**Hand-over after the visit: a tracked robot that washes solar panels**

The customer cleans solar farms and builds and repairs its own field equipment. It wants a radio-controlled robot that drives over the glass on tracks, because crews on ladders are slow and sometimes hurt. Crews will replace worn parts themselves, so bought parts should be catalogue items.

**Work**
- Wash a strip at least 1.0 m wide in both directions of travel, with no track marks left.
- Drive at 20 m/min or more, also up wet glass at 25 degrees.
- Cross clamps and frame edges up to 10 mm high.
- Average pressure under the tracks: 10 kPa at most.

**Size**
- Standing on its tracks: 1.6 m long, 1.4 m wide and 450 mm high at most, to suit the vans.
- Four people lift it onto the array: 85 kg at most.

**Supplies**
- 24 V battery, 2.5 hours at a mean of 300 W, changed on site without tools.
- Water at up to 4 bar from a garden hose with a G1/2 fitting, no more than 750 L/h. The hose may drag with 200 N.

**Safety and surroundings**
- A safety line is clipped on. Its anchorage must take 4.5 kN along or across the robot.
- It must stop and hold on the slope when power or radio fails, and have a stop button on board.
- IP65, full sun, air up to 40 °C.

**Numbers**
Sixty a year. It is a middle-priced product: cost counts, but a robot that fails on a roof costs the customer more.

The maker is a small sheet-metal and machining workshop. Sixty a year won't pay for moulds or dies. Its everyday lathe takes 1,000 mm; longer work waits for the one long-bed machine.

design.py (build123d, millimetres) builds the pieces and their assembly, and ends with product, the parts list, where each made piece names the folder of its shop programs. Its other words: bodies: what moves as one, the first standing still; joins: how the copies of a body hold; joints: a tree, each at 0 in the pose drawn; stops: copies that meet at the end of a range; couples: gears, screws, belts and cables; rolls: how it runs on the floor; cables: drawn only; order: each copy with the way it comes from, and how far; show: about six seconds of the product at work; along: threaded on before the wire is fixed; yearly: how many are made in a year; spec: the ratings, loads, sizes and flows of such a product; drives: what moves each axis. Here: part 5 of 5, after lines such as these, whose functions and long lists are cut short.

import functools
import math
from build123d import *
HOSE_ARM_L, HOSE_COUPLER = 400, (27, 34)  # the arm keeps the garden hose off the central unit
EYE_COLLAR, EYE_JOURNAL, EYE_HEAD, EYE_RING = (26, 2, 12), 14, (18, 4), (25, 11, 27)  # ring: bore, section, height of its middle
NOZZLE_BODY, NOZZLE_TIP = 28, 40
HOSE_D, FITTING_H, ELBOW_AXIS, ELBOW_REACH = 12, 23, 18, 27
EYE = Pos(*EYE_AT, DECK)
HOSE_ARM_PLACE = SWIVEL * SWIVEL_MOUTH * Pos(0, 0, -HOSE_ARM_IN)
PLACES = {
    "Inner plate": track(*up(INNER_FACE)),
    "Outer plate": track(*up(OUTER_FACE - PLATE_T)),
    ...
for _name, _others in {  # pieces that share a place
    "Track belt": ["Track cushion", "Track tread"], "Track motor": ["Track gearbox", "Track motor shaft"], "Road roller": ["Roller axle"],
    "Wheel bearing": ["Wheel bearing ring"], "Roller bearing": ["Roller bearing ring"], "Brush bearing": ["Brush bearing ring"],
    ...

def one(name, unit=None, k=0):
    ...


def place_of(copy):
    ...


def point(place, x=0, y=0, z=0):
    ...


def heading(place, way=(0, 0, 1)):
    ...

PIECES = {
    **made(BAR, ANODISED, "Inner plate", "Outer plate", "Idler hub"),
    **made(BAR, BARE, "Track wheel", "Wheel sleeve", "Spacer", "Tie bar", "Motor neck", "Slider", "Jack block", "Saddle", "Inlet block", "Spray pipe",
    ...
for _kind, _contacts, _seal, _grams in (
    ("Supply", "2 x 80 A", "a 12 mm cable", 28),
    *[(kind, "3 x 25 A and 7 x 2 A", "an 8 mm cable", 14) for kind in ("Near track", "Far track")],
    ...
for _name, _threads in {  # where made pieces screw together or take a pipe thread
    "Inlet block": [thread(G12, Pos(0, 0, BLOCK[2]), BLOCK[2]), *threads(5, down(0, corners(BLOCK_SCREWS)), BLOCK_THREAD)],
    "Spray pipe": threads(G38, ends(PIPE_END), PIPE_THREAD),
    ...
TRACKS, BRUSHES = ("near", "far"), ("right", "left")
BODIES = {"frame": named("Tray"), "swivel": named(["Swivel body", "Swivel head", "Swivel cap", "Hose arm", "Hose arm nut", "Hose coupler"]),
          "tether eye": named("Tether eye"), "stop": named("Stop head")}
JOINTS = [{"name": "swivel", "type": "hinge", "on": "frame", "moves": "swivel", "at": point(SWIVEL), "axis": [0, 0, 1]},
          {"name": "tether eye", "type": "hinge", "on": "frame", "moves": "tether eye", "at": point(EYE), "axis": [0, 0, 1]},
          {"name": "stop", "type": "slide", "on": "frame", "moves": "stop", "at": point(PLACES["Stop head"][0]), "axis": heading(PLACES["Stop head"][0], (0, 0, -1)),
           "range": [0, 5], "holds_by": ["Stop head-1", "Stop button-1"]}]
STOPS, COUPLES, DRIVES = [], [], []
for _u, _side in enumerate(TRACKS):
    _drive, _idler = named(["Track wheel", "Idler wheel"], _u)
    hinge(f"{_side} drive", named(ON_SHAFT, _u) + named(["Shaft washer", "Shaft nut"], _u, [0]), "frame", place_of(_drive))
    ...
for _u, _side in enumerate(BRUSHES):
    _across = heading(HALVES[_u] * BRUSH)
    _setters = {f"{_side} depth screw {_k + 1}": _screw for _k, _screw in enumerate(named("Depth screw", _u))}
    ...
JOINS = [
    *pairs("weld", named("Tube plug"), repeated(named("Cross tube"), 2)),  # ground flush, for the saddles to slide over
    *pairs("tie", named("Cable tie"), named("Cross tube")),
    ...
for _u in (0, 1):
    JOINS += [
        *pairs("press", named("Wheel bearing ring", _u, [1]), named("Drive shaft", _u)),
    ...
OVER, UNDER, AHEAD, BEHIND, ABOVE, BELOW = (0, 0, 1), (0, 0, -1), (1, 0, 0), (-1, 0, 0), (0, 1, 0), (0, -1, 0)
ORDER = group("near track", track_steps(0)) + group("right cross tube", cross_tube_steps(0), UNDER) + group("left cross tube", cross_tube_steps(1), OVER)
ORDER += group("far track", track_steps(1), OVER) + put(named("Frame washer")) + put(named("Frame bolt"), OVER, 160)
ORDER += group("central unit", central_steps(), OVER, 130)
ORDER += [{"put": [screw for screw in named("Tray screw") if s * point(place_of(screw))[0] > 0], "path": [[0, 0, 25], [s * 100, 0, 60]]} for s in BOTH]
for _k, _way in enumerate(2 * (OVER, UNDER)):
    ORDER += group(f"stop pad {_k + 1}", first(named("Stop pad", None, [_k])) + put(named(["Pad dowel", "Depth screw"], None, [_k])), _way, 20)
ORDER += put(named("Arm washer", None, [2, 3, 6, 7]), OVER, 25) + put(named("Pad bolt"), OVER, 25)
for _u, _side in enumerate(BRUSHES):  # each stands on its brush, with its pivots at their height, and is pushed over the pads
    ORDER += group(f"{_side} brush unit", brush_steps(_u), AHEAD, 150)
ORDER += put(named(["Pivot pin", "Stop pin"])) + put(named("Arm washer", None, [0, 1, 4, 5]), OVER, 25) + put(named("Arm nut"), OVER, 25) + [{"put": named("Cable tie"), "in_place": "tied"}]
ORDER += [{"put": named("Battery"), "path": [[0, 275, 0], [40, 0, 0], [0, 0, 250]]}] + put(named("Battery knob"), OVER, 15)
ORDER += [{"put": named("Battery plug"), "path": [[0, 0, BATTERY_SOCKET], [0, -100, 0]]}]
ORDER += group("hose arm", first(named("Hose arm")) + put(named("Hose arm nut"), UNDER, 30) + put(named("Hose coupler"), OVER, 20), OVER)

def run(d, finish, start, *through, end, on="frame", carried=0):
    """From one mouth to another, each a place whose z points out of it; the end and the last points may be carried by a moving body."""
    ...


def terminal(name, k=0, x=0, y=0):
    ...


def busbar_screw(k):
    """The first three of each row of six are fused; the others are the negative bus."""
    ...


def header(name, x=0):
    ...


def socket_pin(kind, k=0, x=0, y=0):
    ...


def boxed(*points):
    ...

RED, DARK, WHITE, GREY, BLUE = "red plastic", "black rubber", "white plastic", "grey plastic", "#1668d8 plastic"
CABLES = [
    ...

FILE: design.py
    run(3, RED, terminal("Fuse holder", x=6, y=22), *boxed((11, 59, 57), (-31, 55, 61)), end=terminal("Control fuse", y=12)),
    run(3, GREY, socket_pin("Valve"), *boxed((82, -34, 38), (60, -28, 42), (18, -13, 38)), end=header("valves")),
    run(3, GREY, terminal("Receiver", x=11, y=-3), *boxed((-60, 33, 42), (-54, 14, 42)), end=header("receiver")),
    run(3, GREY, terminal("Track driver", x=-8, y=-4), *boxed((61, 1, 43), (49, -8, 40)), end=header("near track")),
    run(3, GREY, terminal("Track driver", 1, x=13, y=-6), *boxed((-58, -1, 42), (-46, -17, 38)), end=header("far track")),
    run(3, GREY, terminal("Brush driver", x=-6, y=4), *boxed((65, -41, 41), (45, -37, 41)), end=header("left brush")),
    run(3, GREY, terminal("Brush driver", 1, x=6, y=4), *boxed((-63, -40, 38), (-47, -41, 36)), end=header("right brush")),
    run(2, RED, terminal("Contactor", x=13, y=8), *boxed((6, 42, 68), (15, 26, 53), (12, 16, 39)), end=header("coil")),
    run(2, DARK, terminal("Contactor", x=13), *boxed((7, 36, 68), (18, 23, 56), (18, 13, 38)), end=header("coil", 2.5)),
    run(2, RED, terminal("Control fuse", y=-12), *boxed((-34, 19, 42), (-1, 7, 40)), end=header("supply")),
    run(2, DARK, busbar_screw(4), *boxed((26, 18, 77), (31, 27, 62)), end=header("supply", 2.5)),
    run(2, RED, busbar_screw(2), *boxed((18, 13, 75), (31, 15, 50), (35, 10, 37)), end=header("supply", 5)),
    run(2, GREY, socket_pin("Near track", x=-4), *boxed((80, -27, 36), (68, -36, 35), (55, -45, 34)), end=header("near brake")),
    run(2, GREY, socket_pin("Far track", x=-5), *boxed((-82, 21, 48), (-56, -17, 39), (-48, -29, 36)), end=header("far brake")),
]

product = {
    "name": "Tracked solar panel cleaning robot",
    "yearly": 60,
    "pieces": PIECES,
    "bodies": BODIES,
    "joins": JOINS,
    "joints": JOINTS,
    "stops": STOPS,
    "couples": COUPLES,
    "drives": DRIVES,
    # The wheels run on the inside of the belts, and the treads on the glass
    "rolls": {"along": [1, 0, 0], "wheels": [[f"{side} drive", one("Track wheel", u)] for u, side in enumerate(TRACKS)], "driven_by": "near drive"},
    "cables": CABLES,
    "order": ORDER,
    "show": [
        {"move": {"right arm": 25, "left arm": 25}, "seconds": 1},
        {"move": {"right arm": 0, "left arm": 0, "right brush motor": 360, "left brush motor": 360}, "seconds": 1},
        {"move": {"near drive": 540, "far drive": 540, "right brush motor": 2520, "left brush motor": 2520, "swivel": 120}, "seconds": 2.5, "steady": True},
        {"move": {"near drive": 0, "far drive": 0, "right brush motor": 4320, "left brush motor": 4320, "swivel": -60}, "seconds": 2, "steady": True},
    ],
    "spec": {
        "grams": 69000,
        "volts": 24, "watts": 300, "ip": 65, "run_hours": 2.5,
        "mates": [["Hose coupler-1", "G1/2"]],
        "flows": [{"of": "water", "bar": 4, "in": point(HOSE_ARM_PLACE, z=HOSE_ARM_L - 5), "out": point(fitting, z=FITTING_H - 4), "bore": 8} for fitting in PLACES["Hose fitting"]]
        + [{"of": "water", "bar": 4, "in": point(PLACES["Elbow collar"][u], z=-8), "out": point(place_of(one("Nozzle tip", u)), NOZZLE_BODY + 6), "bore": 5} for u in (0, 1)],
        "loads": [{"joint": "near drive", "newton_metres": 40}, {"joint": "right brush motor", "newton_metres": 7}, {"in": "Spray pipe-1", "bar": 8},
                  {"on": "Handle grip-1", "newtons": 350, "way": [0, 0, 1]}, {"on": "Handle bar-1", "newtons": 350, "way": [0, 0, 1]},
                  {"on": "Carrying handle-1", "newtons": 350, "way": [0, 0, 1]},
                  {"on": "Swivel head-1", "newtons": 200, "way": [1, 0, 0]},
                  {"on": "Hose arm-1", "newtons": 200, "way": heading(HOSE_ARM_PLACE, (0, -0.26, 0.97)), "at": point(HOSE_ARM_PLACE, z=HOSE_ARM_L)},  # the hose drags along the arm and 15 degrees down
                  *[{"on": "Tether eye-1", "newtons": 4500, "way": list(way), "at": point(EYE, z=EYE_RING[2])} for way in (AHEAD, BEHIND, ABOVE, BELOW)]],  # the safety line stops a fall
    },
}
